**Home exercise bike with a heavy flywheel**

**Who and why**
- For adults who want studio-style cycling at home, in flats as well as houses.
- The pedals always turn with the flywheel, forwards and backwards. It must run quietly.
- Middle of the market: cost matters, but the bike mustn't feel flimsy.

**Rider and fit**
- Riders up to 120 kg, seated or standing on one pedal.
- Without tools: saddle height over 200 mm, saddle reach over 100 mm, handlebar height over 100 mm.

**Ride**
- Flywheel of at least 15 kg; buyers compare this figure.
- Resistance from free running to 400 W at 60 rev/min.
- One hand stops the wheel within 2 s from 90 rev/min.
- Time and speed shown, with no mains lead.

**Size, handling and loads**
- Floor space no more than 1.5 x 0.6 m; whole bike no more than 45 kg.
- One person tips and rolls it; in use it stands firm on floors uneven by 8 mm.
- 400 N down on one end of the handlebar; 150 N from a hand leaning on the display.

**Environment and standards**
- Indoors, an hour a day, with sweat dripping on it.
- ISO 20957-5: at least 10 mm between the moving cranks and fixed parts beside them.

**Must fit**
- Standard pedals, 9/16-20 UNF, left hand on the left.
- Standard M22 x 1 crank puller.
- Standard bottle holder, screws 64 mm apart, for a 0.6 litre bottle.

**Making it**
- 4,000 a year.
- Our shop bends and welds steel tube and moulds plastics. Its lathe can't take a flywheel of this kind, and it has no balancing machine.

---

**What the rider does to it**

A 120 kg rider weighs 1,180 N. On a 170 mm crank held level, that is 200 Nm. The pedal's middle is 162 mm from the bike's centre plane, so the feet go 200 mm out on each side and a rider standing on one pedal stays inside them.

The worst saddle load comes with the post at its top hole and the saddle fully back. The rider's weight is then about 59 mm behind the rear feet and tips the bike with 70 Nm.

**The wheel goes in front**

A flywheel behind the seat tube would leave the front free, but its weight would do little against that tipping, and the brake would be far from the rider's hand. In front, its axle is 738 mm ahead of the rear feet, and 18 kg there holds the bike down with 130 Nm. The weight also sits near the transport wheels on the front base.

**Making 18 kg feel heavy**

A disc of 30 mm steel plate weighing 18 kg would be 312 mm across, with an inertia of 0.22 kg m². A grey iron casting puts the metal at the rim: 455 mm across, 30 mm wide, on a 5 mm web with a raised star. The rim alone is 10.4 kg, and the inertia is about 0.55 kg m².

A 205 mm pulley drives a 50 mm one on the flywheel's hub, 4.1 to 1. At 60 rev/min of the cranks the wheel stores about 180 J, more than the 100 J that a rider puts into each turn at 100 W.

The wheel is too large for the lathe, so the rim is milled true to the bore, inside and outside. The hub, turned from C45, is pressed in and runs on two sealed 6001 bearings round a fixed 12 mm spindle.

**A belt that pulls both ways**

A chain wouldn't slip, but it is noisy and needs oil in a living room. A five-rib PK belt is quiet and clean. At 200 Nm it has to pull 1.96 kN on the pulley's 102 mm radius, so tension decides whether it works.

A sprung 60 mm roller, the least for the back of this belt, takes up stretch. Its stud moves between two stops in the right dropout, and the upper one holds it when the rider pedals backwards. Two chain adjusters move the spindle in its slots, 3 mm back and 5 mm ahead.

**One brake for two jobs**

Magnets don't wear, but their drag fades as the wheel slows, so a separate stopping brake would still be needed. Two felt pads pinching the rim do both jobs.

A knob draws up a threaded holder by 1.25 mm a turn, which pulls two cables to the caliper arms. Pressing the lever lifts knob, holder and cables together. With 160 N on each pad, 209 mm from the axle, and a friction of 0.3, the wheel feels 20 Nm and the cranks 82 Nm. That is 515 W at 60 rev/min. The hand needs about 130 N, 90 mm from the lever's pivot.

**Posts and saddle**

Round posts can twist on their pins. Square 38 mm tubes in 45 mm sockets can't, and they use stock tube. PA6 liners take up the gap, and sprung pins drop into holes 30 mm apart.

The seat post sees 1,180 N x 148 mm = 175 Nm where it enters its socket. With a pin hole there, it has about 2,000 mm³ of section modulus, which gives 87 MPa in S235 steel. The saddle's 22 mm solid stem carries 193 Nm at 185 MPa, so it is S355.

The seat post has eleven holes. With nine, the saddle would come no nearer to the crank axle than about 690 mm, which is too far for short legs; eleven bring it to about 630 mm. At the lowest, the saddle's sleeve stops about 4.5 mm above the socket's liner, which leaves room for a 3 mm weld.

**Frame and cranks**

The frame is one MIG-welded piece of bent and rolled tube, with the fork's legs either side of the flywheel. A rider on one pedal twists the crank housing sideways with 191 Nm. Two gussets, 29 mm apart, take this as 6.6 kN each.

Two flat oval bases, 860 mm apart, are bolted on. Each has two M10 levelling feet.

The crank shaft's square taper is 13.8 mm across at the crank's inner face. Bending and twisting together give about 675 MPa there, too much for plain steel. The shaft is 42CrMo4, hardened and tempered to 38 HRC, which yields at about 1,000 MPa. The cranks are drop forged from the same steel and tapped for the standard pedals and puller.

**Handlebar and display**

The handlebar is 28 x 1.5 mm tube in S355, under a foam skin. With 400 N on one end it reaches 176 MPa beside its block. The display stands on a 4 mm bent bracket. A magnet in the pulley closes a reed switch once a turn, and a coin cell, not in the model yet, is to run the board.

Sweat could run into the display at its window, its keys and its seam. A clear film is glued over the window, and the shell squeezes one foam ring on the keypad, round all its keys, and another in the seam.

**Guards**

Outside its hub, the right crank's inner face runs 91 mm from the centre plane and the belt guard beside it ends at 80 mm, which leaves 11 mm. Round the crank, the guard's lip stands 3.5 mm off the pulley's face to keep fingers from the belt.

Two 50 mm screws beside the belt tie the guard's top wall through the inner guard to the right cover. Without them, a 30 N pull may move that wall by 7.5 mm, which would leave 3.5 mm to the crank.

**Making 4,000 a year**

Vacuum-formed covers would need cheaper tools, but they can't carry the deep screw bosses that reach the frame. Covers, guards and display shells are injection moulded in ABS, which asks for draft and even walls.

The large pulley is die cast in aluminium, and its grooves are turned. Tubes are sawn, bent and drilled in jigs; plates are laser cut or blanked. Bearings, belt, pedals, saddle, sprung pins, feet and most fasteners are bought. Against sweat, the handlebar's screws are stainless, and the other button heads and the brake pads' screws are zinc-flake coated.

**Order of assembly**

1. Weld and coat the frame; fit liners, caliper, lever and knob.
2. Fit the right cover, inner guard and sensor, then the left cover.
3. Slide in the crank shaft with its pulley, then fit the tensioner.
4. Place the flywheel, loop on the belt and push the spindle through. Fit the pads.
5. Fit the front cover and the spring, and set the belt. Fit the outer guard, then the cranks and pedals.
6. Bolt on the bases; add posts, saddle, handlebar and display.

**Check against the brief**

- Rider of 120 kg: missed, because the belt slips; the rest is to be tested. By calculation the posts, stem and shaft stay below yield under one still load; fatigue at the pin holes, welds and taper has to be worked out. The belt is estimated to slip at about 200 Nm, so it has no margin when the heaviest rider stands on one pedal. Backwards, it should slip at about 110 Nm. A slip drops the pedal under a standing rider, so a toothed belt with matching pulleys must replace this one; its width, and the tension that keeps it from jumping teeth either way, have to be worked out, and its noise tested. The model that follows doesn't have this belt yet, and can't be released without it.
- Adjustment: met. Saddle height 290 mm, reach 120 mm, handlebar 117 mm, against 200, 100 and 100 mm.
- Flywheel of 15 kg: met, 18 kg.
- 400 W: to be tested; 515 W by calculation, resting on the felt's friction. Wound back, the pads clear the rim by 2 mm, so the wheel runs free.
- Stop within 2 s: to be tested; 0.55 x 38.6 rad/s / 20 Nm = 1.1 s.
- Time and speed without mains: to be tested. The board's circuit and software are still to be designed.
- Floor space: met, 1,340 x 530 mm of 1,500 x 600 mm, with the saddle up and back.
- Mass of 45 kg: missed, at 48.3 kg. Taking it all off the flywheel would leave 14.7 kg, under its own target. Will the buyer take 48.3 kg, or rather a 15 kg flywheel with 0.3 kg saved elsewhere?
- Tipping and rolling: to be tested. The wheels clear the floor by 32 mm in use, so one person has to tip the bike forward by nearly 30 degrees before they touch. The force needed has to be worked out, and the wheels set lower if it's too great.
- Floors uneven by 8 mm: met. The feet screw out by 10 mm.
- 400 N on the handlebar: to be tested at the weld; the tube has half its yield in hand.
- 150 N on the display: not shown. With the hand at the far edge, the bracket reaches about 350 MPa across its screw holes and yields at 355 MPa, so it must be thicker; the plastic bosses are unproven and need a test.
- Crank clearance of 10 mm: 11 mm as drawn and at rest, but not shown with tolerances. Just 0.07 mm on the taper's width shifts the crank by 1 mm, so those of taper, forging and guard must be added up. The two screws in the guard's top wall cut its free length from about 420 to 160 mm, but how far a 30 N pull still moves it needs a test.
- Pedals, puller and bottle holder: met, with 9/16-20 threads, left hand on the left, M22 x 1, and screws 64 mm apart.
- An hour a day, with sweat: to be tested; the life of felt, belt and bearings isn't worked out yet.
- Quiet running: to be tested.
- Cost: not costed.

Other points remain. Without a balancing machine, a casting whose mould halves are offset keeps some imbalance. That stays open: its shake at speed has to be calculated, and the wheel balanced outside if it's too strong. The spindle's slots are closed, so changing the belt means drawing the spindle out.

design.py (build123d, millimetres) builds the pieces and their assembly, and ends with product, the parts list, where each made piece names the folder of its shop programs. Its other words: bodies: what moves as one, the first standing still; joins: how the copies of a body hold; joints: a tree, each at 0 in the pose drawn; stops: copies that meet at the end of a range; couples: gears, screws, belts and cables; springs: their two ends; cables: drawn only; order: each copy with the way it comes from, and how far; show: about six seconds of the product at work; along: threaded on before the wire is fixed; bends: pressed aside as the other moves; in_place: wound, tied or threaded where it sits; carries: the load of its use; yearly: how many are made in a year; spec: the ratings, loads, sizes and flows of such a product; tolerances: datums, sizes and fits that matter, by piece. Part 1 of 3:

FILE: design.py
"""Indoor exercise bike: welded frame, belt-driven flywheel, felt caliper brake."""

import math
from functools import cache

from build123d import *


# Bases
WHEELBASE, BASE_Z = 860, 46
BASE_W, BASE_H, BASE_L = 70, 30, 498
WALL, TUBE_R = 1.5, 3
PLATE_T = 3
DECK = BASE_Z + BASE_H / 2 + PLATE_T
REAR_PLATE = dict(length=204, bolts=60, angles=(60, 60))
FRONT_PLATE = dict(length=220, bolts=42, angles=(78, 35))
PLATE_LIP = 10
FOOT_Y, FOOT_D, FOOT_H = 200, 52, 18.6
INSERT_D, INSERT_FLANGE, INSERT_T = 14, 20, 4
WHEEL_D, WHEEL_RIM, WHEEL_W, WHEEL_Y = 71.5, 47, 22, 204
WHEEL_X, WHEEL_RISE = 75, 22
WHEEL_SEAT = 21.91  # the seat of a 608 bearing in glass-filled PP, which doesn't swell
PLUG_TIGHT, PLUG_BARB = 0.3, 0.6
WHEEL_FORK_GAP, WHEEL_FORK_H = 25, 22

# Frame
FORK_RAKE, SEAT_RAKE = 12, 15
FORK = Pos(WHEELBASE, 0, DECK) * Rot(0, -FORK_RAKE, 0)
SEAT = Pos(94, 0, 700) * Rot(0, -SEAT_RAKE, 0)
SIDE = Rot(90, 0, 0)
POST, SOCKET = 38, 45
HEAD_FOOT, HEAD_TOP = 552, 805
SEAT_FOOT, SEAT_TOP, SEAT_MITRE = -574.8, 17, 9.5  # at the lowest hole, the top leaves room for the weld under the sleeve
COLLAR, COLLAR_WALL, COLLAR_H = 50, 2.3, 20
LEG_Y, LEG_BEND, LEG_R, LEG_SCRAP = 87, 560, 150, 36
FRONT_ARCH, FRONT_ARCH_R = (1192, -557), 1349
REAR_ARCH, REAR_ARCH_R, REAR_ARCH_WALL = (808, -278), 874, 2
TIE, TIE_R, TIE_W, TIE_H = (325, -711), 850, 40, 20
GUSSET_Y, GUSSET_EDGE = 13, ((298, 140), (392, 520))
DROPOUT_T, DROPOUT_Y = 5, LEG_Y - POST / 2
FORK_WEB_X, FORK_WEB_EDGE = 13, ((SOCKET / 2, HEAD_FOOT), (47, 538), (DROPOUT_Y, 516))
BADGE_D, BADGE_Z = 39, 686
VENT_D = 3.8
DRAIN_D, DRAIN_Z = 8, SEAT_FOOT + 11  # just above the weld at the seat tube's foot

# Posts
HOLE_D, HOLE_PITCH, PIN_DROP = 10.5, 30, 60
PIN_THREAD, PIN_PITCH, PIN_TRAVEL = 16, 1.5, 9
BOSS_D, BOSS_H = 24, 16
LINER_L, LINER_LIP, LUG_DROP, LUG_D = 100, 2, 26, 5
LINER_PLAY, SIDE_PLAY, LINER_FLARE, LUG_BARB = 0.2, 0.1, 0.9, 0.8
TONGUE_W, TONGUE_ROOT, SLIT_W = 9.5, 10, 1.5
STOP_D, STOP_PLAY = 10, 1.5
SEAT_POST_L, BAR_POST_L, SEAT_UP, BAR_UP = 460, 270, HOLE_PITCH, 4 * HOLE_PITCH
TICK_L, TICK_W, TICK_DEPTH = 20, 2, 0.3
SLEEVE_Z, SLEEVE_REAR, SLEEVE_FRONT, NOTCH_X, NOTCH_W = 1012, -98, 50, 20, 24
SLIDER_REAR, SLIDER_FRONT, SLIDER_PIN = -228, 84, -52
TICKS = (-218, -188, -158, -128)
NOSE_L, NOSE_TAPER = 28, 13
STEM_D, STEM_X, STEM_R, STEM_Z, SADDLE_X, STEM_TOP = 22, 114, 34, 1064, -11, 1128
SADDLE = [  # x, half width, bottom, top
    (-98, 30, 1138, 1158), (-92, 62, 1127, 1167), (-75, 86, 1116, 1173), (-50, 96, 1111, 1174), (-20, 88, 1112, 1171),
    (15, 58, 1118, 1165), (50, 35, 1126, 1162), (95, 26, 1132, 1164), (135, 23, 1135, 1166), (158, 17, 1138, 1163), (169, 6, 1145, 1156)]

# Handlebar
BAR_D, BAR_R, GRIP_T = 28, 70, 3
BAR_POINTS = [(737, 32, 962), (737, 268, 938), (970, 210, 935), (1086, 191, 1035)]
INNER_GRIP_AT, INNER_GRIP_L, INNER_GRIP_SKEW = 0.84, 134, 11
BLOCK_X, BLOCK_L, BLOCK_W, BLOCK_Z, BLOCK_H = 652, 104, 44, 930, 24
BLOCK_BOLTS, BLOCK_SEAT = (670, 707), 16
TOP_PLATE_T = 10

# Drive
CRANK, CRANK_L, CRANK_POSE = (280, 292), 170, 136
HOUSING_D, HOUSING_BORE, HOUSING_Y = 50, 36, 40
CRANK_SEAT, CRANK_SEAT_L = 42.01, 12.1  # H7, in which the 6004 bearings float
FLYWHEEL_SEAT, IDLER_SEAT = 27.98, 29.98  # N7 seats of the 6001 and 6200 bearings
SHAFT_D, SHAFT_Y, SHOULDER_D, SHOULDER_Y, PULLEY_BORE = 19.8, 107, 25, 69, 28
JOURNAL_D, JOURNAL_Y, JOURNAL_END, PULLEY_SEAT = 20.01, 27, 44.5, PULLEY_BORE - 0.03  # k5 in the 6004 bearings
TAPER_AF, TAPER_ANGLE, TAPER_END, TAPER_ROOT, TAPER_TIGHT, RUN_OUT = 12.65, 2, 96, 78, 0.05, 8  # JIS square taper, drawn up tight
PULLER_D, PULLER_PITCH, PULLER_L = 22, 1, 8.5  # M22 x 1 for a crank puller
CRANK_BACK, CRANK_Y, CRANK_FACE, CRANK_HUB_D = 80, 98, 108, 44
ARM_H, EYE_D, EYE_H, EYE_BACK = 6.5, 30, 8, 7  # arm and eye pass the guard by 11; ISO 20957-5 asks for 10
PEDAL_THREAD, PEDAL_PITCH = 14.29, 1.27  # 9/16-20 UNF, left hand on the left
FLANGE_D, FLANGE_T, BOLT_R, BOLT_POSE = 120, 5.8, 50, 55
PULLEY_D, PULLEY_W, BELT_Y, BELT_BITE = 205, 19.8, 50, 0.3
RIBS, RIB_PITCH, RIB_ANGLE, GROOVE_H, GROOVE_TIP, BELT_T = 5, 3.56, 40, 3.3, 0.6, 2.5  # PK section
PULLEY_FACE = BELT_Y + PULLEY_W / 2
MAGNET_R = 80
AXLE = (-60, 305)
FLYWHEEL_D, RIM_W, RIM_BORE, RIM_STEP, RIM_FILLET, WEB_T = 455, 30, 382, 5, 4, 5
STAR_R, STAR_VALLEY, STAR_STEP, STAR_H = 180, 78, 2, 15
FLY_BOSS_D, FLY_BOSS_Y = 84, 20
HUB_D, HUB_SEAT, HUB_BORE, HUB_RELIEF, HUB_RIGHT, HUB_LEFT = 50, 45, 18, 24, 61, 26
HUB_PRESS = HUB_SEAT + 0.07  # h7, in the flywheel's H7 bore
SPINDLE_D, SPINDLE_FIT, SPINDLE_RIGHT, SPINDLE_LEFT, SPINDLE_THREAD = 12, 11.99, 90, 91, 21  # g6 in the 6001 bearings
AXLE_SLEEVE, CALIPER_SLEEVE, CRANK_SLEEVE = (16, 1.8), (20, 2.3), (25, 2.3)  # diameter and wall
SPACER_D, SPACER_NOSE = 20, 1.5
AXLE_BACK, AXLE_AHEAD = 3, 5  # the spindle's travel in its slots, which sets the belt
ADJUSTER_T, ADJUSTER_RISE, ADJUSTER_NECK, ADJUSTER_L = 3, 7.5, 17, 35.5
ADJUSTER_LUG_X, ADJUSTER_LUG_T, ADJUSTER_LUG_W = 22.5, 5, 16
IDLER_PIVOT, IDLER, SPRING_POST, IDLER_DROP = (-67, 343), (-111, 345), (-118, 251), 9
IDLER_D, IDLER_W, IDLER_BORE, STUD_D = 60, 24.5, 26, 15  # 60 is the least for the back of a PK belt
IDLER_RIB = 2  # between the two 6200 bearings
IDLER_SPAN = 2 * 9 + IDLER_RIB
ARM_Y, ARM_T, ARM_W, IDLER_HUB_D, BUSH_BORE, BUSH_D, BUSH_L = 74.5, 6, 34, 22, 15, 17, 15
SPRING_Y, TENSION_D, TENSION_WIRE = 89.5, 17, 3.2

# Brake
LEVER_PIVOT, LEVER_W, LEVER_T, LEVER_R, PIVOT_D = (-98, 721), 30, 5, 9.5, 16
LEVER_Z = LEVER_PIVOT[1] + PIVOT_D / 2
LEVER_PATH = [(-26, LEVER_Z), (-108, LEVER_Z), (-130, LEVER_Z + 27), (-202, LEVER_Z + 27)]
LEVER_GRIP_T, LEVER_GRIP_L = 2, 24  # its wall, and how far it reaches down the slope
CHEEK_Y, KNOB_X, KNOB_PITCH = 12.5, -62, 1.25
KNOB_D, KNOB_H, THRUST_T = 46, 43, 4
BOLT_HEAD_Z, BOLT_L = 33, 90
HOLDER_Z, HOLDER_T, HOLDER_W, CABLE_Y = 693, 10, 20, 33
CALIPER_Z, CALIPER_POST = 571, 20
CALIPER_GAP, CALIPER_T, CALIPER_PLAY, CABLE_EYE = 12, 6, 0.3, (-57, 8)
CALIPER_PIN, CALIPER_GROOVE = 15, 14.3  # for a DIN 471 circlip
PAD_L, PAD_H, PAD_T, PAD_Z, PAD_GAP = 44, 22, 10, 514, 2
PAD_BACK_T, PAD_SCREWS = 5, (-17, 17)
SHOE_Y, SHOE_T, RETURN_Z = RIM_W / 2 + PAD_GAP + PAD_T + PAD_BACK_T, 4, 543

# Covers
SKIN, DRAFT = 3, 1.5
CRANK_HOLE, SENSOR_HOLE = HOUSING_D + 3, 18
COVER_GATE, GATE_HOLE = (335, 405), 12  # the right cover's sprue is drilled out behind the belt guard
COVER_H, NECK_H = 30, 27
FRAME_SCREWS = [(14, 88, POST / 2), (454, 129, TIE_W / 2), (672, 688, POST / 2)]
SEAM_SCREWS = [(127, 355, NECK_H), (214, 433, NECK_H), (500, 543, COVER_H)]
GUARD_SCREWS = [(354, 376), (366, 222)]  # clear of the pulley and the belt
GUARD_POST, GUARD_POST_TOP = (169, 266), 57  # behind the pulley, one screw from the left joins both covers and both guards
GUARD_TIES, GUARD_TIE_SEAT = [(222, 391), (375, 406)], 71  # beside the belt, two long screws hold the guard's top wall to the right cover
GUARD_LIP = PULLEY_FACE + 3.5  # keeps fingers from the belt
GUARD_BOSSES, GUARD_JOINT = [(480, 403), (480, 227)], 60
GUARD_R, GUARD_RISE, GUARD_H, BULGE_H, BULGE, GUARD_SPLIT = 126, 14, 50, 72, (770, 347), 700
DROPOUT_SCREWS = [(-92, 301), (-35, 325)]
GUARD_SLEEVE_D, GUARD_PLAY = 7, 0.15  # these screws seat on steel sleeves, which stand just proud of the plastic
NOSE_SCREWS = [(-32, 342), (-32, 266)]
WINDOW = [(428, 353, 14), (434, 277, 22), (648, 340, 11)]  # its wall clears the belt with the idler on its lower stop
COVER_EDGE = [  # lines and arcs of (x, z, width of the bevel)
    [(-24, 66, 0), (44, 66, 0)], [(44, 66, 0), (241, 115, 0), (488, 106, 0)], [(488, 106, 0), (497, 146, 0)],
    [(497, 146, 0), (424, 192, 14), (392, 280, 20)], [(392, 280, 20), (398, 355, 22), (427, 423, 22)],
    [(427, 423, 22), (549, 556, 15), (705.5, 673, 0)], [(705.5, 673, 0), (694.5, 725, 0)],
    [(694.5, 725, 0), (356, 535, 0), (80, 251, 0)], [(80, 251, 0), (23, 162, 0), (-24, 66, 0)]]
NECK_EDGE = [
    [(62, 205, 0), (230, 330, 0)], [(230, 330, 0), (300, 452, 0)], [(300, 452, 0), (232, 453, 0), (182, 485, 0)],
    [(182, 485, 0), (127, 470, 0)], [(127, 470, 0), (102, 325, 0), (62, 205, 0)]]
COVER_RECESSES = [
    [(-6, 73, 27), (191, 136, 22), (102, 251, 20)], [(272, 444), (396, 444), (414, 465), (297, 465)],
    [(300, 469), (416, 469), (458, 517), (358, 517)], [(362, 521), (462, 521), (484, 542), (391, 542)]]
NECK_DISC = (163, 440)
SENSOR, LEAD_EXIT = (CRANK[0] + MAGNET_R, CRANK[1]), (686, 706)
SENSOR_D, SENSOR_BOSS, COUPLING, COUPLING_L = 8, 5, (-5, 36, 780), 45

# Bottle
BOTTLE_D, BOTTLE_Y, BOTTLE_Z, WIRE_D = 73, 150, 465, 5
CAGE_SCREWS, CAGE_PLATE_T = (490, 554), 2.5  # 64 mm bottle cage standard

# Console
CONSOLE_TILT = 29
CONSOLE = Pos(775, 0, 964) * Rot(0, -CONSOLE_TILT, 0)
CONSOLE_L, CONSOLE_W, CONSOLE_H, CONSOLE_SPLIT, CONSOLE_WALL = 166, 130, 23, 11, 2
BOARD_X, BOARD_L, BOARD_W, BOARD_R, BOARD_T = 80, 136, 112, 4, 1.6
LEAD_AT, LEAD_HOLE, GROMMET_D = (19.5, 33), (11, 33), 8
BOARD_SCREWS = [(x, y) for x in (19, 141) for y in (-50, 50)]
LCD_X, LCD_L, LCD_W, LCD_Z, LCD_PINS = 100, 60, 84, 18.2, 16
KEY_X, KEYS, SWITCH_H = 34, (-26, 0, 26), 5
FILM_T, SEAL_T = 0.3, 0.8  # against sweat
DOOR, DOOR_L, DOOR_W, CELL_WELL = (80, -42), 58, 31, (34, 26)
DOOR_SCREWS = [(DOOR[0] + x, DOOR[1]) for x in (-23, 23)]
MOUNT_SCREWS, MOUNT_Z, MOUNT_Y = (45, 95), 939, 10
BRACKET_W, BRACKET_T, BRACKET_R = BLOCK_W, 4, 7.5

# Ribbed lock washers, DIN 9250, which lie within the button heads
LOCK_M6, LOCK_M10 = (6.4, 10, 0.7), (10.5, 16, 1)  # bore, diameter and thickness

ON, UNDER = (Align.CENTER, Align.CENTER, Align.MIN), (Align.CENTER, Align.CENTER, Align.MAX)
CUT = Mode.SUBTRACT


def polar(centre, r, angle):
    return (centre[0] + r * math.cos(math.radians(angle)), centre[1] + r * math.sin(math.radians(angle)))


def on_fork(x, z):
    """A place on the raked fork, in the side view."""
    p = (FORK * Pos(x, 0, z)).position
    return (p.X, p.Z)


def flank(place, y):
    """At a place of the side view, y from the middle, facing outward."""
    return Pos(place[0], y, place[1]) * Rot(90 if y < 0 else -90, 0, 0)


def rounded(points):
    """A polygon of (x, y) or (x, y, corner radius)."""
    with BuildSketch() as shape:
        Polygon(*[p[:2] for p in points], align=None)
        for p in points:
            if len(p) > 2:
                fillet(shape.vertices().sort_by_distance((*p[:2], 0))[0], p[2])
    face = shape.face()
    return face if face.normal_at().Z > 0 else -face


def inset(face, amount):
    return Face(face.outer_wire().offset_2d(-amount, kind=Kind.INTERSECTION)) if amount else face


def drafted(face, z0, z1, draft=DRAFT, radius=0):
    """A boss from z0 to z1 that narrows on its way, with a rounded far edge."""
    with BuildPart() as boss:
        extrude(face if face.normal_at().Z > 0 else -face, abs(z1 - z0), taper=draft)
        if radius:
            fillet(boss.edges().group_by(Axis.Z)[-1], radius)
        if z1 < z0:
            mirror(about=Plane.XY, mode=Mode.REPLACE)
    return Pos(0, 0, z0) * boss.part


def turned(points):
    """The revolve of an (r, z) profile."""
    with BuildPart() as part:
        with BuildSketch(Plane.XZ):
            add(rounded(points))
        revolve(axis=Axis.Z)
    return part.part


def cone(d, z0, z1, draft=1):
    """A round boss or core pin, d across at z0, that narrows toward z1."""
    return turned([(0, z0), (d / 2, z0), (d / 2 - abs(z1 - z0) * math.tan(math.radians(draft)), z1), (0, z1)])


def ring(bore, d, length):
    return turned([(bore / 2, 0), (d / 2, 0), (d / 2, length), (bore / 2, length)])


def disc(d):
    return Face(Wire.make_circle(d / 2))


def oblong(w, h, r):
    with BuildSketch() as shape:
        SlotOverall(w, h) if 2 * r >= h and w > h else RectangleRounded(w, h, r)
    return shape.face()


def box_section(w, h, r=TUBE_R, wall=WALL):
    with BuildSketch() as section:
        add(oblong(w, h, r))
        add(oblong(w - 2 * wall, h - 2 * wall, r - wall), mode=CUT)
    return section.face()


def swept(section, path, across=(0, 0, 1)):
    with BuildPart() as part:
        with BuildSketch(Plane(path @ 0, x_dir=across, z_dir=path % 0)):
            add(section)
        sweep(path=path)
    return part.part


def bent(points, radius):
    with BuildLine() as line:
        FilletPolyline(*points, radius=radius)
    return line.wire()


def plate(outline, t, holes=()):
    """Flat sheet with holes (x, y, d)."""
    with BuildPart() as part:
        with BuildSketch():
            add(outline)
            for x, y, d in holes:
                with Locations((x, y)):
                    Circle(d / 2, mode=CUT)
        extrude(amount=t)
    return part.part


def strip(points, radius, t, width):
    """Bent sheet: points (x, z) lie on one face, and the metal lies left of their way; radius is the inner one."""
    with BuildPart() as part:
        with BuildSketch(Plane.XZ):
            with BuildLine() as edge:
                Polyline(*points)
            middle = edge.wire().offset_2d(t / 2, kind=Kind.INTERSECTION, side=Side.LEFT, closed=False)
            trace(middle.fillet_2d(radius + t / 2, [v for v in middle.vertices() if min((Vector(v) - middle @ k).length for k in (0, 1)) > 0.1]), t)
        extrude(amount=width / 2, both=True)
    return part.part


# Bases

def make_base(bolts):
    with BuildPart() as tube:
        with BuildSketch(Plane.XZ):
            add(box_section(BASE_W, BASE_H, BASE_H / 2))
        extrude(amount=BASE_L / 2, both=True)
        with Locations(*[(0, y) for y in (-FOOT_Y, -bolts, bolts, FOOT_Y)]):
            Cylinder(INSERT_D / 2 + 0.1, BASE_H, align=UNDER, mode=CUT)
        with Locations((0, -bolts), (0, bolts)):
            Cylinder(5.5, BASE_H, align=ON, mode=CUT)
    return tube.part


def make_rear_base():
    return make_base(REAR_PLATE["bolts"])


def make_front_base():
    return make_base(FRONT_PLATE["bolts"])


def make_thread_insert():
    top = BASE_H - WALL - 0.5
    return turned([(5, -INSERT_T), (INSERT_FLANGE / 2, -INSERT_T, 0.5), (INSERT_FLANGE / 2, 0), (INSERT_D / 2, 0), (INSERT_D / 2, top, 0.5), (5, top)])


def base_plate_path(angles):
    """A saddle over the flat oval tube."""
    r, flat = BASE_H / 2, (BASE_W - BASE_H) / 2
    rear, front = [r * math.tan(math.radians(a / 2)) for a in angles]
    corners = [(-flat - rear, 0), (flat + front, 0)]
    return [polar(corners[0], rear + PLATE_LIP, 180 + angles[0]), *corners, polar(corners[1], front + PLATE_LIP, -angles[1])]


def make_base_plate(length, bolts, angles):
    with BuildPart() as saddle:
        add(strip(base_plate_path(angles), BASE_H / 2, PLATE_T, length))
        with Locations((0, -bolts), (0, bolts)):
            Hole(5.5)
    return saddle.part


def make_rear_plate():
    return make_base_plate(**REAR_PLATE)


def make_front_plate():
    return make_base_plate(**FRONT_PLATE)


def plug(head, bore, depth, wall=2, skirt=3, edge=0.8):
    """A rubber cap; its hollow skirt is tight in the bore, and has two barbs."""
    with BuildPart() as cap:
        add(drafted(head, 0, wall, 1, edge))
        add(drafted(inset(bore, -PLUG_TIGHT), 0, -depth, 0.6))
        add([drafted(inset(bore, -PLUG_BARB), -z, -z - 2.5, 18) for z in (1.5, depth - 3)])
        add(drafted(inset(bore, skirt), -depth, max(wall - 2.5, 0), 0.6), mode=CUT)
    return cap.part


def make_base_cap():
    return plug(oblong(BASE_W, BASE_H, BASE_H / 2), oblong(BASE_W - 2 * WALL, BASE_H - 2 * WALL, BASE_H / 2), 14)


def make_crank_cap():
    """With a slot for a coin."""
    with BuildPart() as cap:
        add(plug(disc(PULLER_D + 3), disc(PULLER_D), 7.5, 2.5, 2.5))
        with Locations(Rot(0, 0, 75)):
            add(drafted(oblong(10, 2.5, 1.25), 3, 1.5, 3), mode=CUT)
    return cap.part


def make_bar_plug():
    return plug(disc(BAR_D + 2 * GRIP_T), disc(BAR_D - 2 * WALL), 12, 5.5, 2.5, 5)


def make_tube_plug(size):
    bore = oblong(size - 2 * WALL + 0.1, size - 2 * WALL + 0.1, TUBE_R - WALL + 0.3)
    with BuildPart() as cap:
        add([drafted(oblong(size, size, TUBE_R), 0, 2, 1, 0.8), drafted(bore, 0, -8.5, 0.6)])
        add(drafted(inset(bore, 1.4), -8.5, 0, 0.6), mode=CUT)
    return cap.part


def make_foot():
    return turned([(0, 0), (FOOT_D / 2, 0, 2), (FOOT_D / 2, FOOT_H, 2), (5, FOOT_H), (5, FOOT_H + 35), (0, FOOT_H + 35)])


def wheel_fork_side():
    """An arm's outline, with the base's nose at the origin."""
    centre, h = (WHEEL_X - BASE_W / 2, WHEEL_RISE), WHEEL_FORK_H / 2
    with BuildSketch() as arm:
        with BuildLine():
            nose = CenterArc(centre, h, -57, 180)
            Polyline(nose @ 1, (3 * PLATE_T, h), (0, h), (0, -h), (3 * PLATE_T + 6, -h), nose @ 0)
        make_face()
        with Locations(centre):
            Circle(4.1, mode=CUT)
    return arm.face()


WHEEL_FORK_PATH = [(x, side * (WHEEL_FORK_GAP / 2 + PLATE_T)) for x, side in ((WHEEL_X, 1), (0, 1), (0, -1), (WHEEL_X, -1))]


def make_wheel_fork():
    with BuildPart() as fork:
        with Locations(Rot(90, 0, 0)):
            add(strip(WHEEL_FORK_PATH, PLATE_T, PLATE_T, WHEEL_X))
        with BuildSketch(Plane.XZ):
            add(wheel_fork_side())
        extrude(amount=WHEEL_FORK_GAP, both=True, mode=Mode.INTERSECT)
    return fork.part

def make_wheel(stock=0):
    """Rim, web and hub, with two 608 seats; stock is bored out of them."""
    r, w, seat = WHEEL_RIM / 2, WHEEL_W / 2, WHEEL_SEAT / 2 - stock
    half = [(10, w - 7), (seat - stock / 5, w - 7), (seat, w), (13.4, w), (13.6, 1.3, 0.8), (r - 2.8, 1.3, 0.8), (r - 2.6, w), (r - 0.12, w)]
    return turned([*half, (r, 0), *[(p[0], -p[1], *p[2:]) for p in half[::-1]], (9.9, 0)])


def make_tyre():
    r, w = 0.975 * WHEEL_RIM / 2, WHEEL_W / 2
    return turned([(r, -w), (WHEEL_D / 2, -w, 7), (WHEEL_D / 2, w, 7), (r, w)])


# Frame

def make_socket(foot, top, mitre=0):
    """A 45 tube that takes a liner, with holes for the pop pin and the liner's lugs."""
    with BuildPart() as tube:
        with BuildSketch(Plane.XY.offset(foot - SOCKET)):
            add(box_section(SOCKET, SOCKET))
        extrude(amount=top - foot + SOCKET)
        split(bisect_by=Plane(Pos(0, 0, foot) * Rot(0, mitre, 0)))
        with Locations(Pos(0, 0, top - PIN_DROP) * Rot(0, 90, 0)):
            Cylinder(PIN_THREAD / 2 + 0.5, SOCKET, align=ON, mode=CUT)
        with Locations(Pos(0, 0, top - LUG_DROP) * Rot(0, 90, 0)):
            Cylinder(LUG_D / 2 + 0.1, 2 * SOCKET, mode=CUT)
    return tube.part

def make_seat_tube():
    with BuildPart() as tube:
        add(make_socket(SEAT_FOOT, SEAT_TOP, SEAT_MITRE))
        with Locations(Pos(0, 0, DRAIN_Z) * Rot(0, -90, 0)):
            Cylinder(DRAIN_D / 2, SOCKET, align=ON, mode=CUT)
    return tube.part


def make_head_tube():
    with BuildPart() as tube:
        add(make_socket(HEAD_FOOT, HEAD_TOP))
        with Locations(Pos(0, 0, CALIPER_Z) * Rot(0, 90, 0)):
            Cylinder(CALIPER_POST / 2 + 0.1, 2 * SOCKET, mode=CUT)
    return tube.part


def make_collar():
    return plate(box_section(COLLAR, COLLAR, 5, COLLAR_WALL), COLLAR_H)


def make_pin_boss():
    return ring(PIN_THREAD, BOSS_D, BOSS_H)


def leg_path():
    """Centre line of a leg before its ends are trimmed: X up the fork, Y toward the middle."""
    with BuildLine() as path:
        Line((-LEG_SCRAP, 0), (LEG_BEND, 0))
        CenterArc((LEG_BEND, LEG_R), LEG_R, -90, 60)
    return path.wire()


def make_leg(side):
    with BuildPart() as leg:
        with Locations(Plane((0, side * LEG_Y, 0), x_dir=(0, 0, 1), z_dir=(side, 0, 0))):
            add(swept(box_section(POST, POST), leg_path()))
        split(bisect_by=Plane((0, side * SOCKET / 2, 0), z_dir=(0, side, 0)))
        split(bisect_by=Plane(Rot(0, FORK_RAKE, 0)))
        with Locations(*[flank((0, z), side * LEG_Y) for z in CAGE_SCREWS]):
            Cylinder(VENT_D / 2, 2 * POST, mode=CUT)
            if side < 0:
                Cylinder(3.5, POST, align=ON, mode=CUT)
    return leg.part


def make_right_leg():
    return make_leg(-1)


def make_left_leg():
    return make_leg(1)


def make_fork_web():
    """Fills the corner between the head tube and a leg; X runs outward, Y up the fork."""
    centre, r = (LEG_Y - LEG_R, LEG_BEND), LEG_R - POST / 2
    top = (SOCKET / 2, LEG_BEND + math.sqrt(r ** 2 - (SOCKET / 2 - centre[0]) ** 2))
    with BuildSketch() as web:
        with BuildLine():
            ThreePointArc(*FORK_WEB_EDGE)
            Line(FORK_WEB_EDGE[-1], (DROPOUT_Y, LEG_BEND))
            RadiusArc((DROPOUT_Y, LEG_BEND), top, -r)
            Line(top, FORK_WEB_EDGE[0])
        make_face()
        fillet(web.vertices().sort_by(Axis.Y)[::3], 1.5)
    return plate(web.face(), PLATE_T)


def make_badge():
    return plate(disc(BADGE_D), 1)


def arc_path(centre, r, start, end, straight=0):
    with BuildLine() as path:
        arc = CenterArc(centre, r, start, end - start)
        if straight:
            Line(arc @ 1, arc @ 1 + (arc % 1) * straight)
    return path.wire()


REAR_ARCH_PATH = (REAR_ARCH, REAR_ARCH_R, 157.8, 135.6)
FRONT_ARCH_PATH = (FRONT_ARCH, FRONT_ARCH_R, 137.6, 110.9)
TIE_PATH = (TIE, TIE_R, 111, 90 - FORK_RAKE, 335)

# Screw holes for the covers, and vents for welding; the tubes are screwed down through them for milling
REAR_ARCH_HOLES = [FRAME_SCREWS[0][:2], polar(REAR_ARCH, REAR_ARCH_R, 140)]
FRONT_ARCH_HOLES = [FRAME_SCREWS[2][:2], polar(FRONT_ARCH, FRONT_ARCH_R, 135)]
TIE_HOLES = [FRAME_SCREWS[1][:2], polar(TIE, TIE_R, 106), (800, 57)]


def side_plane(frame, x, way):
    """The face x of a raked tube, in the side view; way: the side that is kept."""
    return Plane(SIDE.inverse() * frame * Pos(x, 0, 0) * Rot(0, 90 * way, 0))


def make_rear_arch():
    with BuildPart() as tube:
        add(swept(box_section(POST, POST, wall=REAR_ARCH_WALL), arc_path(*REAR_ARCH_PATH)))
        split(bisect_by=side_plane(SEAT, -SOCKET / 2, -1))
        split(bisect_by=Plane((0, DECK, 0), z_dir=(0, 1, 0)))
        with Locations(*REAR_ARCH_HOLES):
            Hole(VENT_D / 2)
    return tube.part


def make_front_arch():
    with BuildPart() as tube:
        add(swept(box_section(POST, POST), arc_path(*FRONT_ARCH_PATH)))
        split(bisect_by=side_plane(SEAT, SOCKET / 2, 1))
        split(bisect_by=side_plane(FORK, -SOCKET / 2, -1))
        with Locations(*FRONT_ARCH_HOLES):
            Hole(VENT_D / 2)
    return tube.part


def tie_copes():
    """What the tie tube is coped to: the rear arch and the front plate."""
    with BuildSketch() as copes:
        with Locations(REAR_ARCH):
            Circle(REAR_ARCH_R + POST)
            Circle(REAR_ARCH_R - POST / 2, mode=CUT)
        with Locations(Pos(WHEELBASE - (BASE_W - BASE_H) / 2, BASE_Z) * Rot(0, 0, -FORK_RAKE)):
            Circle(BASE_H / 2 + PLATE_T)
            Rectangle(BASE_H + 2 * PLATE_T, BASE_H, align=(Align.CENTER, Align.MAX))
    return copes.sketch


def make_tie_tube():
    with BuildPart() as tube:
        add(swept(box_section(TIE_W, TIE_H), arc_path(*TIE_PATH)))
        extrude(tie_copes(), TIE_W, both=True, mode=CUT)
        with Locations(*TIE_HOLES):
            Hole(VENT_D / 2)
    return tube.part


def make_gusset():
    back = [(SEAT * Pos(SOCKET / 2, 0, z)).position for z in (-200, SEAT_FOOT - 20)]
    with BuildPart() as gusset:
        with BuildSketch():
            add(rounded([*GUSSET_EDGE, *[(p.X, p.Z) for p in back]]))
            with Locations(FRONT_ARCH):
                Circle(FRONT_ARCH_R - POST / 2, mode=Mode.INTERSECT)
            with Locations(TIE):
                Circle(TIE_R + TIE_H / 2, mode=CUT)
            with Locations(CRANK):
                Circle(HOUSING_D / 2 + 0.1, mode=CUT)
        extrude(amount=PLATE_T)
    return gusset.part


def make_crank_housing():
    """Two 6004 seats."""
    half = [(HOUSING_BORE / 2, HOUSING_Y - CRANK_SEAT_L), (CRANK_SEAT / 2, HOUSING_Y - CRANK_SEAT_L), (CRANK_SEAT / 2, HOUSING_Y), (HOUSING_D / 2, HOUSING_Y)]
    return turned([*half, *[(r, -z) for r, z in half[::-1]]])


def axle_slot():
    return Pos(AXLE[0] + (AXLE_AHEAD - AXLE_BACK) / 2, AXLE[1]) * oblong(AXLE_BACK + AXLE_AHEAD + SPINDLE_D + 0.4, SPINDLE_D + 0.4, SPINDLE_D)


def make_right_dropout():
    """The idler's stud lies in the notch: the upper edge holds it against back-pedalling, the lower one keeps the roller off the hub."""
    top = IDLER[1] + STUD_D / 2
    bottom = IDLER_PIVOT[1] + (Vector(IDLER) - Vector(IDLER_PIVOT)).rotate(Axis.Z, IDLER_DROP).Y - STUD_D / 2
    rear, front = IDLER[0] - 8, IDLER[0] + STUD_D / 2 + 2
    outline = rounded([(-POST / 2, 252), (-POST / 2, 349), (-54, 361, 8), (rear, 366, 4), (rear, top, 2), (front, top, 7), (front, bottom, 7), (rear, bottom, 2), (-134, 240, 8)])
    return plate(outline - axle_slot(), DROPOUT_T, [(*IDLER_PIVOT, 10), (*SPRING_POST, 8), *[(*p, 5) for p in DROPOUT_SCREWS], *[(*p, 5.5) for p in NOSE_SCREWS]])


def make_left_dropout():
    x, z = AXLE
    return plate(rounded([(-POST / 2, z - 35), (-POST / 2, z + 35), (x - 22, z + 20, 10), (x - 22, z - 20, 10)]) - axle_slot(), DROPOUT_T)


def make_adjuster_lug():
    with BuildPart() as lug:
        Box(ADJUSTER_LUG_T, ADJUSTER_LUG_W, 2 * ADJUSTER_RISE, align=(Align.MIN, Align.CENTER, Align.MIN))
        with Locations(Pos(0, 0, ADJUSTER_RISE) * Rot(0, 90, 0)):
            Hole(3.3)
    return lug.part


def make_cheek():
    x, z = LEVER_PIVOT
    outline = rounded([(-SOCKET / 2, 688), (-SOCKET / 2, LEVER_Z), (x - 8, LEVER_Z, 7.9), (x - 8, z - 6, 4), (-91, 688, 1.5), (-84, 688, 1.5),
                       (-77, 712, 2), (-46, 712, 2), (-46, 688, 2)])
    return plate(outline, PLATE_T, [(x, z, 8.2)])


# Posts and saddle

def liner_room():
    """Flared at both ends, to lead the tube in."""
    with BuildPart() as room:
        for x, flare in ((-2 * LINER_L, 1), (-LINER_L - 1, 1), (4 - LINER_L, 0), (-2, 0), (LINER_LIP + 1, 1), (LINER_L, 1)):
            y, z = POST / 2 + SIDE_PLAY + flare * LINER_FLARE, POST / 2 + LINER_PLAY + flare * LINER_FLARE
            with BuildSketch(Plane.YZ.offset(x)):
                add(rounded([(-y - 0.2, -1), (y + 0.2, -1), (y, z, 2.5), (-y, z, 2.5)]))
        loft(ruled=True)
    return room.part


def make_liner():
    """Half of the liner between a 45 and a 38 tube. The halves butt on each other, and a barb on a tongue snaps into a hole of the outer tube."""
    bore, inner, crest = SOCKET / 2 - WALL - 0.05, POST / 2 + LINER_PLAY, SOCKET / 2 - WALL + LUG_BARB
    with BuildPart() as liner:
        with Locations((-LINER_L / 2 + 0.5, 0)):
            add(drafted(oblong(LINER_L + 1, 2 * bore, 0.5), 0, bore, 0.6))
        fillet(liner.edges().group_by(Axis.Z)[-1].filter_by(Axis.X), 1.6)
        with Locations((LINER_LIP / 2 + 0.2, 0)):
            add(drafted(oblong(LINER_LIP + 0.4, SOCKET, 0.5), 0, SOCKET / 2, 0.6))
        add(liner_room(), mode=CUT)
        with Locations((-LUG_DROP, 0)):
            add(cone(LUG_D, bore - 1, crest).split(Plane(Pos(-0.7, 0, crest) * Rot(0, -25, 0)), Keep.BOTTOM))
            with GridLocations(0, TONGUE_W + SLIT_W, 1, 2):
                add(drafted(oblong(2 * (LUG_DROP - TONGUE_ROOT), SLIT_W, SLIT_W), bore + 1, inner - 1, 1), mode=CUT)
        with Locations((-(PIN_DROP + SLIDER_PIN - SLEEVE_REAR) / 2, 0)):
            add(drafted(oblong(34, 19, 3), bore + 1, inner - 1, 1), mode=CUT)
    return liner.part


def post_holes(first, count):
    return [first - k * HOLE_PITCH for k in range(count)]


def make_post(top, length, rake, holes, mark):
    with BuildPart() as post:
        with BuildSketch(Plane.XY.offset(top - length)):
            add(box_section(POST, POST))
        extrude(amount=length + POST)
        split(bisect_by=Plane(Pos(0, 0, top) * Rot(0, rake, 0)), keep=Keep.BOTTOM)
        with Locations(*[Pos(0, 0, z) * Rot(0, 90, 0) for z in holes]):
            Cylinder(HOLE_D / 2, POST, align=ON, mode=CUT)
        with BuildSketch(Plane.XZ.offset(POST / 2)), Locations((0, mark)):
            SlotOverall(TICK_L, TICK_W)
        extrude(amount=-TICK_DEPTH, mode=CUT)
    return post.part


SEAT_POST_TOP = (SLEEVE_Z - SOCKET / 2 - SEAT.position.Z) / math.cos(math.radians(SEAT_RAKE))
BAR_POST_TOP = (BLOCK_Z - TOP_PLATE_T - DECK) / math.cos(math.radians(FORK_RAKE))
SEAT_HOLES = post_holes(SEAT_TOP - PIN_DROP + 9 * HOLE_PITCH, 11)
BAR_HOLES = post_holes(HEAD_TOP - PIN_DROP, 5)
SLIDER_HOLES = post_holes(SLIDER_PIN, 5)
SEAT_MARK, BAR_MARK = SEAT_TOP + LINER_LIP - SEAT_UP, HEAD_TOP + LINER_LIP - BAR_UP  # stop lines, which reach the liner's lip at the last hole


def make_seat_post():
    return make_post(SEAT_POST_TOP, SEAT_POST_L, SEAT_RAKE, SEAT_HOLES, SEAT_MARK)


def make_bar_post():
    return make_post(BAR_POST_TOP, BAR_POST_L, FORK_RAKE, BAR_HOLES, BAR_MARK)


def make_sleeve():
    with BuildPart() as sleeve:
        with BuildSketch(Plane.YZ.offset(SLEEVE_REAR)):
            add(box_section(SOCKET, SOCKET))
        extrude(amount=SLEEVE_FRONT - SLEEVE_REAR + SOCKET)
        split(bisect_by=Plane(Pos(SLEEVE_FRONT, 0, 0) * Rot(0, 90 - SEAT_RAKE, 0)), keep=Keep.BOTTOM)
        with Locations((SLIDER_PIN, 0)):
            Cylinder(PIN_THREAD / 2 + 0.5, SOCKET, align=UNDER, mode=CUT)
        with Locations((SLEEVE_REAR + LUG_DROP, 0)):
            Cylinder(LUG_D / 2 + 0.1, 2 * SOCKET, mode=CUT)
        with BuildSketch():
            SlotCenterPoint((SLEEVE_FRONT, 0), (NOTCH_X, 0), NOTCH_W)
        extrude(amount=SOCKET, mode=CUT)
    return sleeve.part


def make_slider():
    with BuildPart() as slider:
        with BuildSketch(Plane.YZ.offset(SLIDER_REAR)):
            add(box_section(POST, POST))
        extrude(amount=SLIDER_FRONT - SLIDER_REAR)
        with Locations(*[(x, 0) for x in SLIDER_HOLES]):
            Cylinder(HOLE_D / 2, POST, align=UNDER, mode=CUT)
        with BuildSketch(Plane.XY.offset(POST / 2)):
            with Locations(*[(x, 0) for x in TICKS]):
                SlotOverall(TICK_L, TICK_W, rotation=90)
        extrude(amount=-TICK_DEPTH, mode=CUT)
    return slider.part


def make_slider_stop():
    """Meets the end of the sleeve's notch, so that the saddle stays over the rear base."""
    return plate(disc(STOP_D), (SOCKET - POST) / 2)


def make_slider_nose():
    """Coped, so that the stem is seated and welded all round its seat."""
    y = POST / 2 - NOSE_L * math.tan(math.radians(NOSE_TAPER))
    with BuildPart() as nose:
        with BuildSketch():
            Polygon((0, -POST / 2), (NOSE_L, -y), (NOSE_L, y), (0, POST / 2), align=None)
            with Locations((STEM_X - SLIDER_FRONT, 0)):
                Circle(STEM_D / 2, mode=CUT)
        extrude(amount=POST / 2, both=True)
    return nose.part


STEM_POINTS = [(STEM_X, 0, SLEEVE_Z - POST / 2), (STEM_X, 0, STEM_Z), (SADDLE_X, 0, STEM_Z), (SADDLE_X, 0, STEM_TOP)]


def make_stem():
    return swept(disc(STEM_D), bent(STEM_POINTS, STEM_R), (0, 1, 0))


def make_saddle():
    with BuildPart() as saddle:
        for x, y, bottom, top in SADDLE:
            with BuildSketch(Plane.YZ.offset(x)):
                with BuildLine():
                    h = top - bottom
                    crown = [(y, bottom), (0.96 * y, bottom + 0.55 * h), (0.66 * y, bottom + 0.92 * h)]
                    Spline(*crown, (0, top), *[(-u, v) for u, v in crown[::-1]])
                    ThreePointArc((-y, bottom), (0, bottom + 0.5 * h), (y, bottom))
                make_face()
        loft()
    return saddle.part


def make_saddle_clamp():
    rail = STEM_TOP - 9
    with BuildPart() as clamp:
        with Locations((SADDLE_X, 0, STEM_TOP - 26)):
            Cylinder(STEM_D / 2 + 2.5, 31, align=ON)
        with Locations((SADDLE_X - 19, 0, rail - 5)):
            Cylinder(12, 2 * 23, rotation=(90, 0, 0))
            Cylinder(6.5, 2 * 30, rotation=(90, 0, 0))
        for side in (-1, 1):
            add(swept(disc(7), bent([(-72, 28 * side, 1144), (-58, 18 * side, rail), (10, 18 * side, rail), (112, 6 * side, 1152)], 12), None))
        with Locations((SADDLE_X, 0, STEM_TOP - 40)):
            Cylinder(STEM_D / 2 - 0.02, 40, align=ON, mode=CUT)
        add(make_saddle(), mode=CUT)
    return clamp.part


PIN_COLLAR = SOCKET / 2 + BOSS_H + 1


def make_pop_pin_body():
    return turned([(5.05, POST / 2), (PIN_THREAD / 2, POST / 2), (PIN_THREAD / 2, PIN_COLLAR), (11, PIN_COLLAR), (11, PIN_COLLAR + 2), (5.05, PIN_COLLAR + 2)])


def make_pop_pin_knob():
    with BuildPart() as knob:
        add(turned([(0, 11), (4, 11), (5, 12), (5, PIN_COLLAR + 2), (15, PIN_COLLAR + 2, 2), (19.5, 51, 20), (16.5, 64, 2), (0, 65)]))
        with PolarLocations(20, 12), Locations((0, 0, 53)):
            Cylinder(2.6, 26, mode=CUT)
    return knob.part


# Handlebar

def make_top_plate():
    with BuildPart() as top:
        Box(BLOCK_L, 40, TOP_PLATE_T, align=(Align.MIN, Align.CENTER, Align.MAX))
        with Locations(*[(x - BLOCK_X, 0) for x in BLOCK_BOLTS]):
            Hole(5)
    return top.part


def make_bar_block():
    with BuildPart() as block:
        with BuildSketch(Plane.YZ), Locations((0, BLOCK_H / 2)):
            RectangleRounded(BLOCK_W, BLOCK_H, 4)
        extrude(amount=BLOCK_L)
        with Locations(*[(x - BLOCK_X, 0, BLOCK_H) for x in BLOCK_BOLTS]):
            CounterBoreHole(5.5, 11, BLOCK_H - BLOCK_SEAT - 2)
        with Locations((BAR_POINTS[0][0] - BLOCK_X, 0, BAR_POINTS[0][2] - BLOCK_Z)):
            Cylinder(BAR_D / 2, 2 * BLOCK_W, rotation=(90, 0, 0), mode=CUT)
        with Locations(*[Pos(BLOCK_L, y, MOUNT_Z - BLOCK_Z) * Rot(0, 90, 0) for y in (-MOUNT_Y, MOUNT_Y)]):
            add(turned([(0, 0), (3, 0), (3, -12), (2.5, -12), (2.5, -15), (0, -16.5)]), mode=CUT)
    return block.part


BAR_PATH = [(x, -y, z) for x, y, z in BAR_POINTS[::-1]] + BAR_POINTS


def inner_grip_place(side):
    """X runs along the inner grip from the bar's centre line, in the plane of that half of the bar."""
    middle, corner, knee = [Vector(x, side * y, z) for x, y, z in BAR_POINTS[:3]]
    along = (knee - corner).normalized()
    normal = along.cross(middle - corner).normalized()
    return Location(Plane(corner + (knee - corner) * INNER_GRIP_AT, x_dir=normal.cross(along), z_dir=along)) * Rot(0, -INNER_GRIP_SKEW, 0)


def make_handlebar():
    return swept(ring(BAR_D - 2 * WALL, BAR_D, 1).faces().sort_by(Axis.Z)[0].moved(Rot(180, 0, 0)), bent(BAR_PATH, BAR_R), None)


def make_inner_grip():
    with BuildPart() as grip:
        with Locations(Pos(5, 0, 0) * Rot(0, 90, 0)):
            add(ring(BAR_D - 2 * WALL, BAR_D, INNER_GRIP_L - 5))
        Cylinder(BAR_D / 2 + 0.05, 2 * BAR_D, rotation=(0, INNER_GRIP_SKEW, 0), mode=CUT)
    return grip.part


@cache
def bar_shape(d):
    """The handlebar and its inner grips as solid rods."""
    with BuildPart() as rods:
        add(swept(disc(d), bent(BAR_PATH, BAR_R), None))
        with Locations(*[inner_grip_place(side) * Rot(0, 90, 0) for side in (-1, 1)]):
            Cylinder(d / 2 - 0.02, INNER_GRIP_L, align=ON)
    return rods.part


def bar_skin():  # over the block it runs straight down, so that the mould lifts off
    """The cover's outside."""
    with BuildPart() as skin:
        with BuildSketch(Plane.XZ), Locations((BAR_POINTS[0][0], BLOCK_Z + BLOCK_H)):
            Trapezoid(BAR_D + 2 * GRIP_T + 0.5, 12, 87, align=(Align.CENTER, Align.MIN))
        extrude(amount=BLOCK_W / 2, both=True)
        add(bar_shape(BAR_D + 2 * GRIP_T))
    return skin.part


def make_bar_cover():
    with BuildPart() as cover:
        add(bar_skin())
        add(bar_shape(BAR_D + 0.04), mode=CUT)
        with Locations((BLOCK_X, 0, BLOCK_Z)):
            Box(BLOCK_L, BLOCK_W, BLOCK_H, align=(Align.MIN, Align.CENTER, Align.MIN), mode=CUT)
    return cover.part


# Drive; z runs along the axles, toward the rider's right

def grooved(r):
    """The outline of PK grooves in a rim of radius r, with z rising."""
    top = GROOVE_TIP / 2 + GROOVE_H * math.tan(math.radians(RIB_ANGLE / 2))
    steps = ((r, -top), (r - GROOVE_H, -GROOVE_TIP / 2), (r - GROOVE_H, GROOVE_TIP / 2), (r, top))
    return [(x, z + dz) for z in GROOVES for x, dz in steps]


GROOVES = [BELT_Y + (k - (RIBS - 1) / 2) * RIB_PITCH for k in range(RIBS)]

def taper_width(y):
    return TAPER_AF + 2 * (TAPER_END - y) * math.tan(math.radians(TAPER_ANGLE))


def taper_flat():
    """One flat and its run-out: X along the shaft, Y across it."""
    with BuildLine() as edge:
        flat = Line(*[(y, taper_width(y) / 2) for y in (SHAFT_Y, TAPER_ROOT)])
        out = JernArc(flat @ 1, flat % 1, RUN_OUT, TAPER_ANGLE - 90)
        Line(out @ 1, ((out @ 1).X, SHAFT_D))
    return edge.edges()

def make_crank_shaft():
    """The right bearing and the flange lie against shoulders; the shaft is relieved between and beyond its journals."""
    r, journal, shoulder, seat, groove = SHAFT_D / 2, JOURNAL_D / 2, SHOULDER_D / 2, PULLEY_SEAT / 2, HOUSING_Y + 1.3
    inner = [(r, JOURNAL_Y - 1), (journal, JOURNAL_Y), (journal, HOUSING_Y)]
    end = [(r, TAPER_END), (4, TAPER_END), (4, CRANK_Y), (5, CRANK_Y), (5, SHAFT_Y - 1), (4, SHAFT_Y), (0, SHAFT_Y)]
    right = [(shoulder, HOUSING_Y), (shoulder, HOUSING_Y + 2), (seat, HOUSING_Y + 2), (seat, PULLEY_FACE), (shoulder, PULLEY_FACE), (shoulder, SHOULDER_Y), (r, SHOULDER_Y + 2.5)]
    left = [(9.5, HOUSING_Y), (9.5, groove), (journal, groove), (journal, JOURNAL_END), (r, JOURNAL_END + 1)]
    with BuildSketch() as cut:
        with BuildLine():
            add(taper_flat())
            Polyline(taper_flat()[-1] @ 1, (SHAFT_Y, SHAFT_D), taper_flat()[0] @ 0)
        make_face()
    with BuildPart() as shaft:
        add(turned([*[(x, -z) for x, z in (inner + left + end)[::-1]], *inner, *right, *end]))
        extrude([Rot(0, 0, 90 * k) * Rot(0, 90 * side, 0) * cut.face() for k in range(4) for side in (-1, 1)], SHAFT_D, both=True, mode=CUT)
    return shaft.part


PULLEY_BOLTS = [polar((0, 0), BOLT_R, 90 * k) for k in range(4)]


def make_flange():
    return plate(disc(FLANGE_D), FLANGE_T, [(0, 0, SHOULDER_D + 0.2), *[(*p, 10.5) for p in PULLEY_BOLTS]])


def pulley_casting(stock=0):
    """Rim, web and bosses; stock is what the lathe takes off the rim."""
    r, bore, back, web = PULLEY_D / 2, PULLEY_BORE / 2, PULLEY_FACE - PULLEY_W, PULLEY_FACE - 4
    with BuildPart() as pulley:
        add(turned([(bore - 1, PULLEY_FACE), (bore - 0.4, web - 8), (bore + 5, web - 8), (bore + 5.6, web, 1.5), (r - 7, web, 1.5), (r - 6, back), (r + stock, back), (r + stock + 0.4, PULLEY_FACE)]))
        with Locations(*PULLEY_BOLTS):
            add(cone(19, web, back + 1, 3))
            add(cone(7.4, back + 1, PULLEY_FACE, 2), mode=CUT)
        with Locations(polar((0, 0), MAGNET_R, 45)):
            add(cone(18, web, back, 3))
            add(cone(10.3, back, back + 3, 1.5), mode=CUT)
            add(cone(8, back + 3, web - 1, 3), mode=CUT)
    return pulley.part


def make_pulley():
    r = PULLEY_D / 2
    with BuildPart() as pulley:
        add(pulley_casting())
        add(turned([(r, 0), *grooved(r), (r, 100), (r + 5, 100), (r + 5, 0)]), mode=CUT)
        Hole(PULLEY_BORE / 2)
        with Locations(*PULLEY_BOLTS):
            Hole(5)
    return pulley.part


def crank_forging(stock=0):
    """Parted at z = 0; stock stands on the pedal's face."""
    arm = rounded([(0, -16), (CRANK_L, -11), (CRANK_L, 11), (0, 16)])
    with BuildPart() as crank:
        for way, hub, eye in ((1, CRANK_FACE - CRANK_Y, EYE_H + stock), (-1, CRANK_Y - CRANK_BACK, EYE_BACK)):
            add(drafted(arm, 0, way * ARM_H, 7, 3))
            add(drafted(disc(CRANK_HUB_D), 0, way * hub, 7, 1.5))
            with Locations((CRANK_L, 0)):
                add(drafted(disc(EYE_D), 0, way * eye, 7, 1.5))
    return crank.part


def make_crank():
    with BuildPart() as crank:
        add(crank_forging(1))
        with Locations((CRANK_L, 0, EYE_H)):
            Cylinder(EYE_D, 5, align=ON, mode=CUT)
            Hole(PEDAL_THREAD / 2)
        with BuildSketch(Plane.XY.offset(CRANK_BACK - CRANK_Y)):
            Rectangle(*[taper_width(CRANK_BACK) - TAPER_TIGHT] * 2)
        extrude(amount=CRANK_Y - CRANK_BACK, taper=TAPER_ANGLE, mode=CUT)
        Cylinder((PULLER_D - PULLER_PITCH) / 2, CRANK_FACE, align=ON, mode=CUT)
        with Locations((0, 0, CRANK_FACE - CRANK_Y - PULLER_L)):
            Cylinder(PULLER_D / 2, CRANK_FACE, align=ON, mode=CUT)
    return crank.part


def star(grown):
    return rounded([polar((0, 0), STAR_VALLEY + grown / 2 if k % 2 else STAR_R + grown, 90 + 36 * k) for k in range(10)])


CLAMP_HOLES = [polar((0, 0), 160, 90 + FORK_RAKE + turn) for turn in (0, 180)]


def flywheel_casting(stock=0):
    """Stock stands all round the rim and on the boss's right face."""
    r, bore, boss, web = FLYWHEEL_D / 2 + stock, RIM_BORE / 2, FLY_BOSS_D / 2, WEB_T / 2
    half = [(boss - 1.5, FLY_BOSS_Y, 3), (boss, web, 3), (bore - 1 - stock, web, 4), (bore + 0.4 - stock, RIM_W / 2 + stock), (r + 0.1, RIM_W / 2 + stock)]
    right = [(HUB_SEAT / 2 - 3, 0), (HUB_SEAT / 2 - 2, FLY_BOSS_Y + stock), (boss - 1.5 - 0.1 * stock, FLY_BOSS_Y + stock, 3 if stock else 1), *half[1:]]
    with BuildPart() as wheel:
        add(turned([*right, (r + 0.6, 0), *[(p[0], -p[1], *p[2:]) for p in half[::-1]], (HUB_SEAT / 2 - 2, -FLY_BOSS_Y)]))
        for way in (-1, 1):
            spokes = loft([Pos(0, 0, way * (web - 1)) * star(2), Pos(0, 0, way * (web + STAR_STEP)) * star(-2), Vertex(0, 0, way * STAR_H)], ruled=True, mode=Mode.PRIVATE)
            add(spokes - Cylinder(HUB_SEAT / 2, RIM_W + 2, mode=Mode.PRIVATE))
    return wheel.part


def make_flywheel():
    """The rim is cut true to the bore, inside and outside, so that the wheel runs in balance."""
    r, w, bore = FLYWHEEL_D / 2, RIM_W / 2, RIM_BORE / 2
    with BuildPart() as wheel:
        add(flywheel_casting(2))
        add(turned([(0, -FLY_BOSS_Y - 1), (FLY_BOSS_D, -FLY_BOSS_Y - 1), (FLY_BOSS_D, -w), (r - 1, -w), (r, 1 - w), (r, w - 1), (r - 1, w), (FLY_BOSS_D, w), (FLY_BOSS_D, FLY_BOSS_Y), (0, FLY_BOSS_Y)]), mode=Mode.INTERSECT)
        for way in (-1, 1):
            add(turned([(bore - 10, way * RIM_STEP), (bore, way * RIM_STEP, RIM_FILLET), (bore, way * RIM_W), (bore - 10, way * RIM_W)]), mode=CUT)
        with Locations(Pos(0, 0, -FLY_BOSS_Y) * Rot(180, 0, 0)):
            CounterSinkHole(HUB_SEAT / 2, HUB_SEAT / 2 + 1.5, counter_sink_angle=90)
        with Locations(*CLAMP_HOLES):
            Hole(3)
    return wheel.part


def make_hub():
    """The small pulley, with two 6001 seats and a press seat for the flywheel. Its bore keeps the spacer in the spindle's way."""
    r, seat = HUB_D / 2, HUB_PRESS / 2
    steps = [(FLYWHEEL_SEAT / 2, 0), (FLYWHEEL_SEAT / 2, 8), (HUB_RELIEF / 2, 8), (HUB_RELIEF / 2, 10), (HUB_BORE / 2, 10)]
    return turned([(seat - 1, -HUB_LEFT), (seat, 2 - HUB_LEFT), (seat, FLY_BOSS_Y), (r, FLY_BOSS_Y), *grooved(r), (r, HUB_RIGHT - 0.5), (r - 0.5, HUB_RIGHT),
                   *[(x, HUB_RIGHT - z) for x, z in steps], *[(x, z - HUB_LEFT) for x, z in steps[::-1]]])


def make_spindle():
    r, fit = SPINDLE_D / 2, SPINDLE_FIT / 2
    end = [(fit, SPINDLE_THREAD), (r, SPINDLE_THREAD), (r, 1), (r - 1, 0), (0, 0)]
    return turned([*[(x, z - SPINDLE_LEFT) for x, z in end[::-1]], *[(x, SPINDLE_RIGHT - z) for x, z in end]])


SPACERS = {"Hub spacer": HUB_LEFT + HUB_RIGHT - 16, "Left spacer": DROPOUT_Y - HUB_LEFT, "Right spacer": DROPOUT_Y - HUB_RIGHT, "Caliper spacer": CALIPER_GAP - 0.4,
           "Crank spacer": 2 * (HOUSING_Y - 12)}


def make_spacer(name, sleeve):
    d, wall = sleeve
    return ring(d - 2 * wall, d, SPACERS[name])


def make_side_spacer(name):
    """Its nose bears on an inner ring, and its wide end bridges the dropout's slot."""
    nose, bore = AXLE_SLEEVE[0] / 2, AXLE_SLEEVE[0] / 2 - AXLE_SLEEVE[1]
    return turned([(bore, 0), (nose, 0), (nose, SPACER_NOSE), (SPACER_D / 2, SPACER_NOSE), (SPACER_D / 2, SPACERS[name]), (bore, SPACERS[name])])


def make_adjuster():  # bought
    """An eye under the spindle's nut, cranked out to an M6 stud."""
    with BuildPart() as adjuster:
        with BuildSketch():
            Circle(12)
            Rectangle(ADJUSTER_NECK, 12, align=(Align.MIN, Align.CENTER))
            Circle(SPINDLE_D / 2 + 0.2, mode=CUT)
        extrude(amount=ADJUSTER_T)
        with Locations((ADJUSTER_NECK - ADJUSTER_T / 2, 0)):
            Box(ADJUSTER_T, 12, ADJUSTER_RISE + 4, align=ON)
        with Locations(Pos(ADJUSTER_NECK, 0, ADJUSTER_RISE) * Rot(0, 90, 0)):
            Cylinder(3, ADJUSTER_L - ADJUSTER_NECK, align=ON)
    return adjuster.part
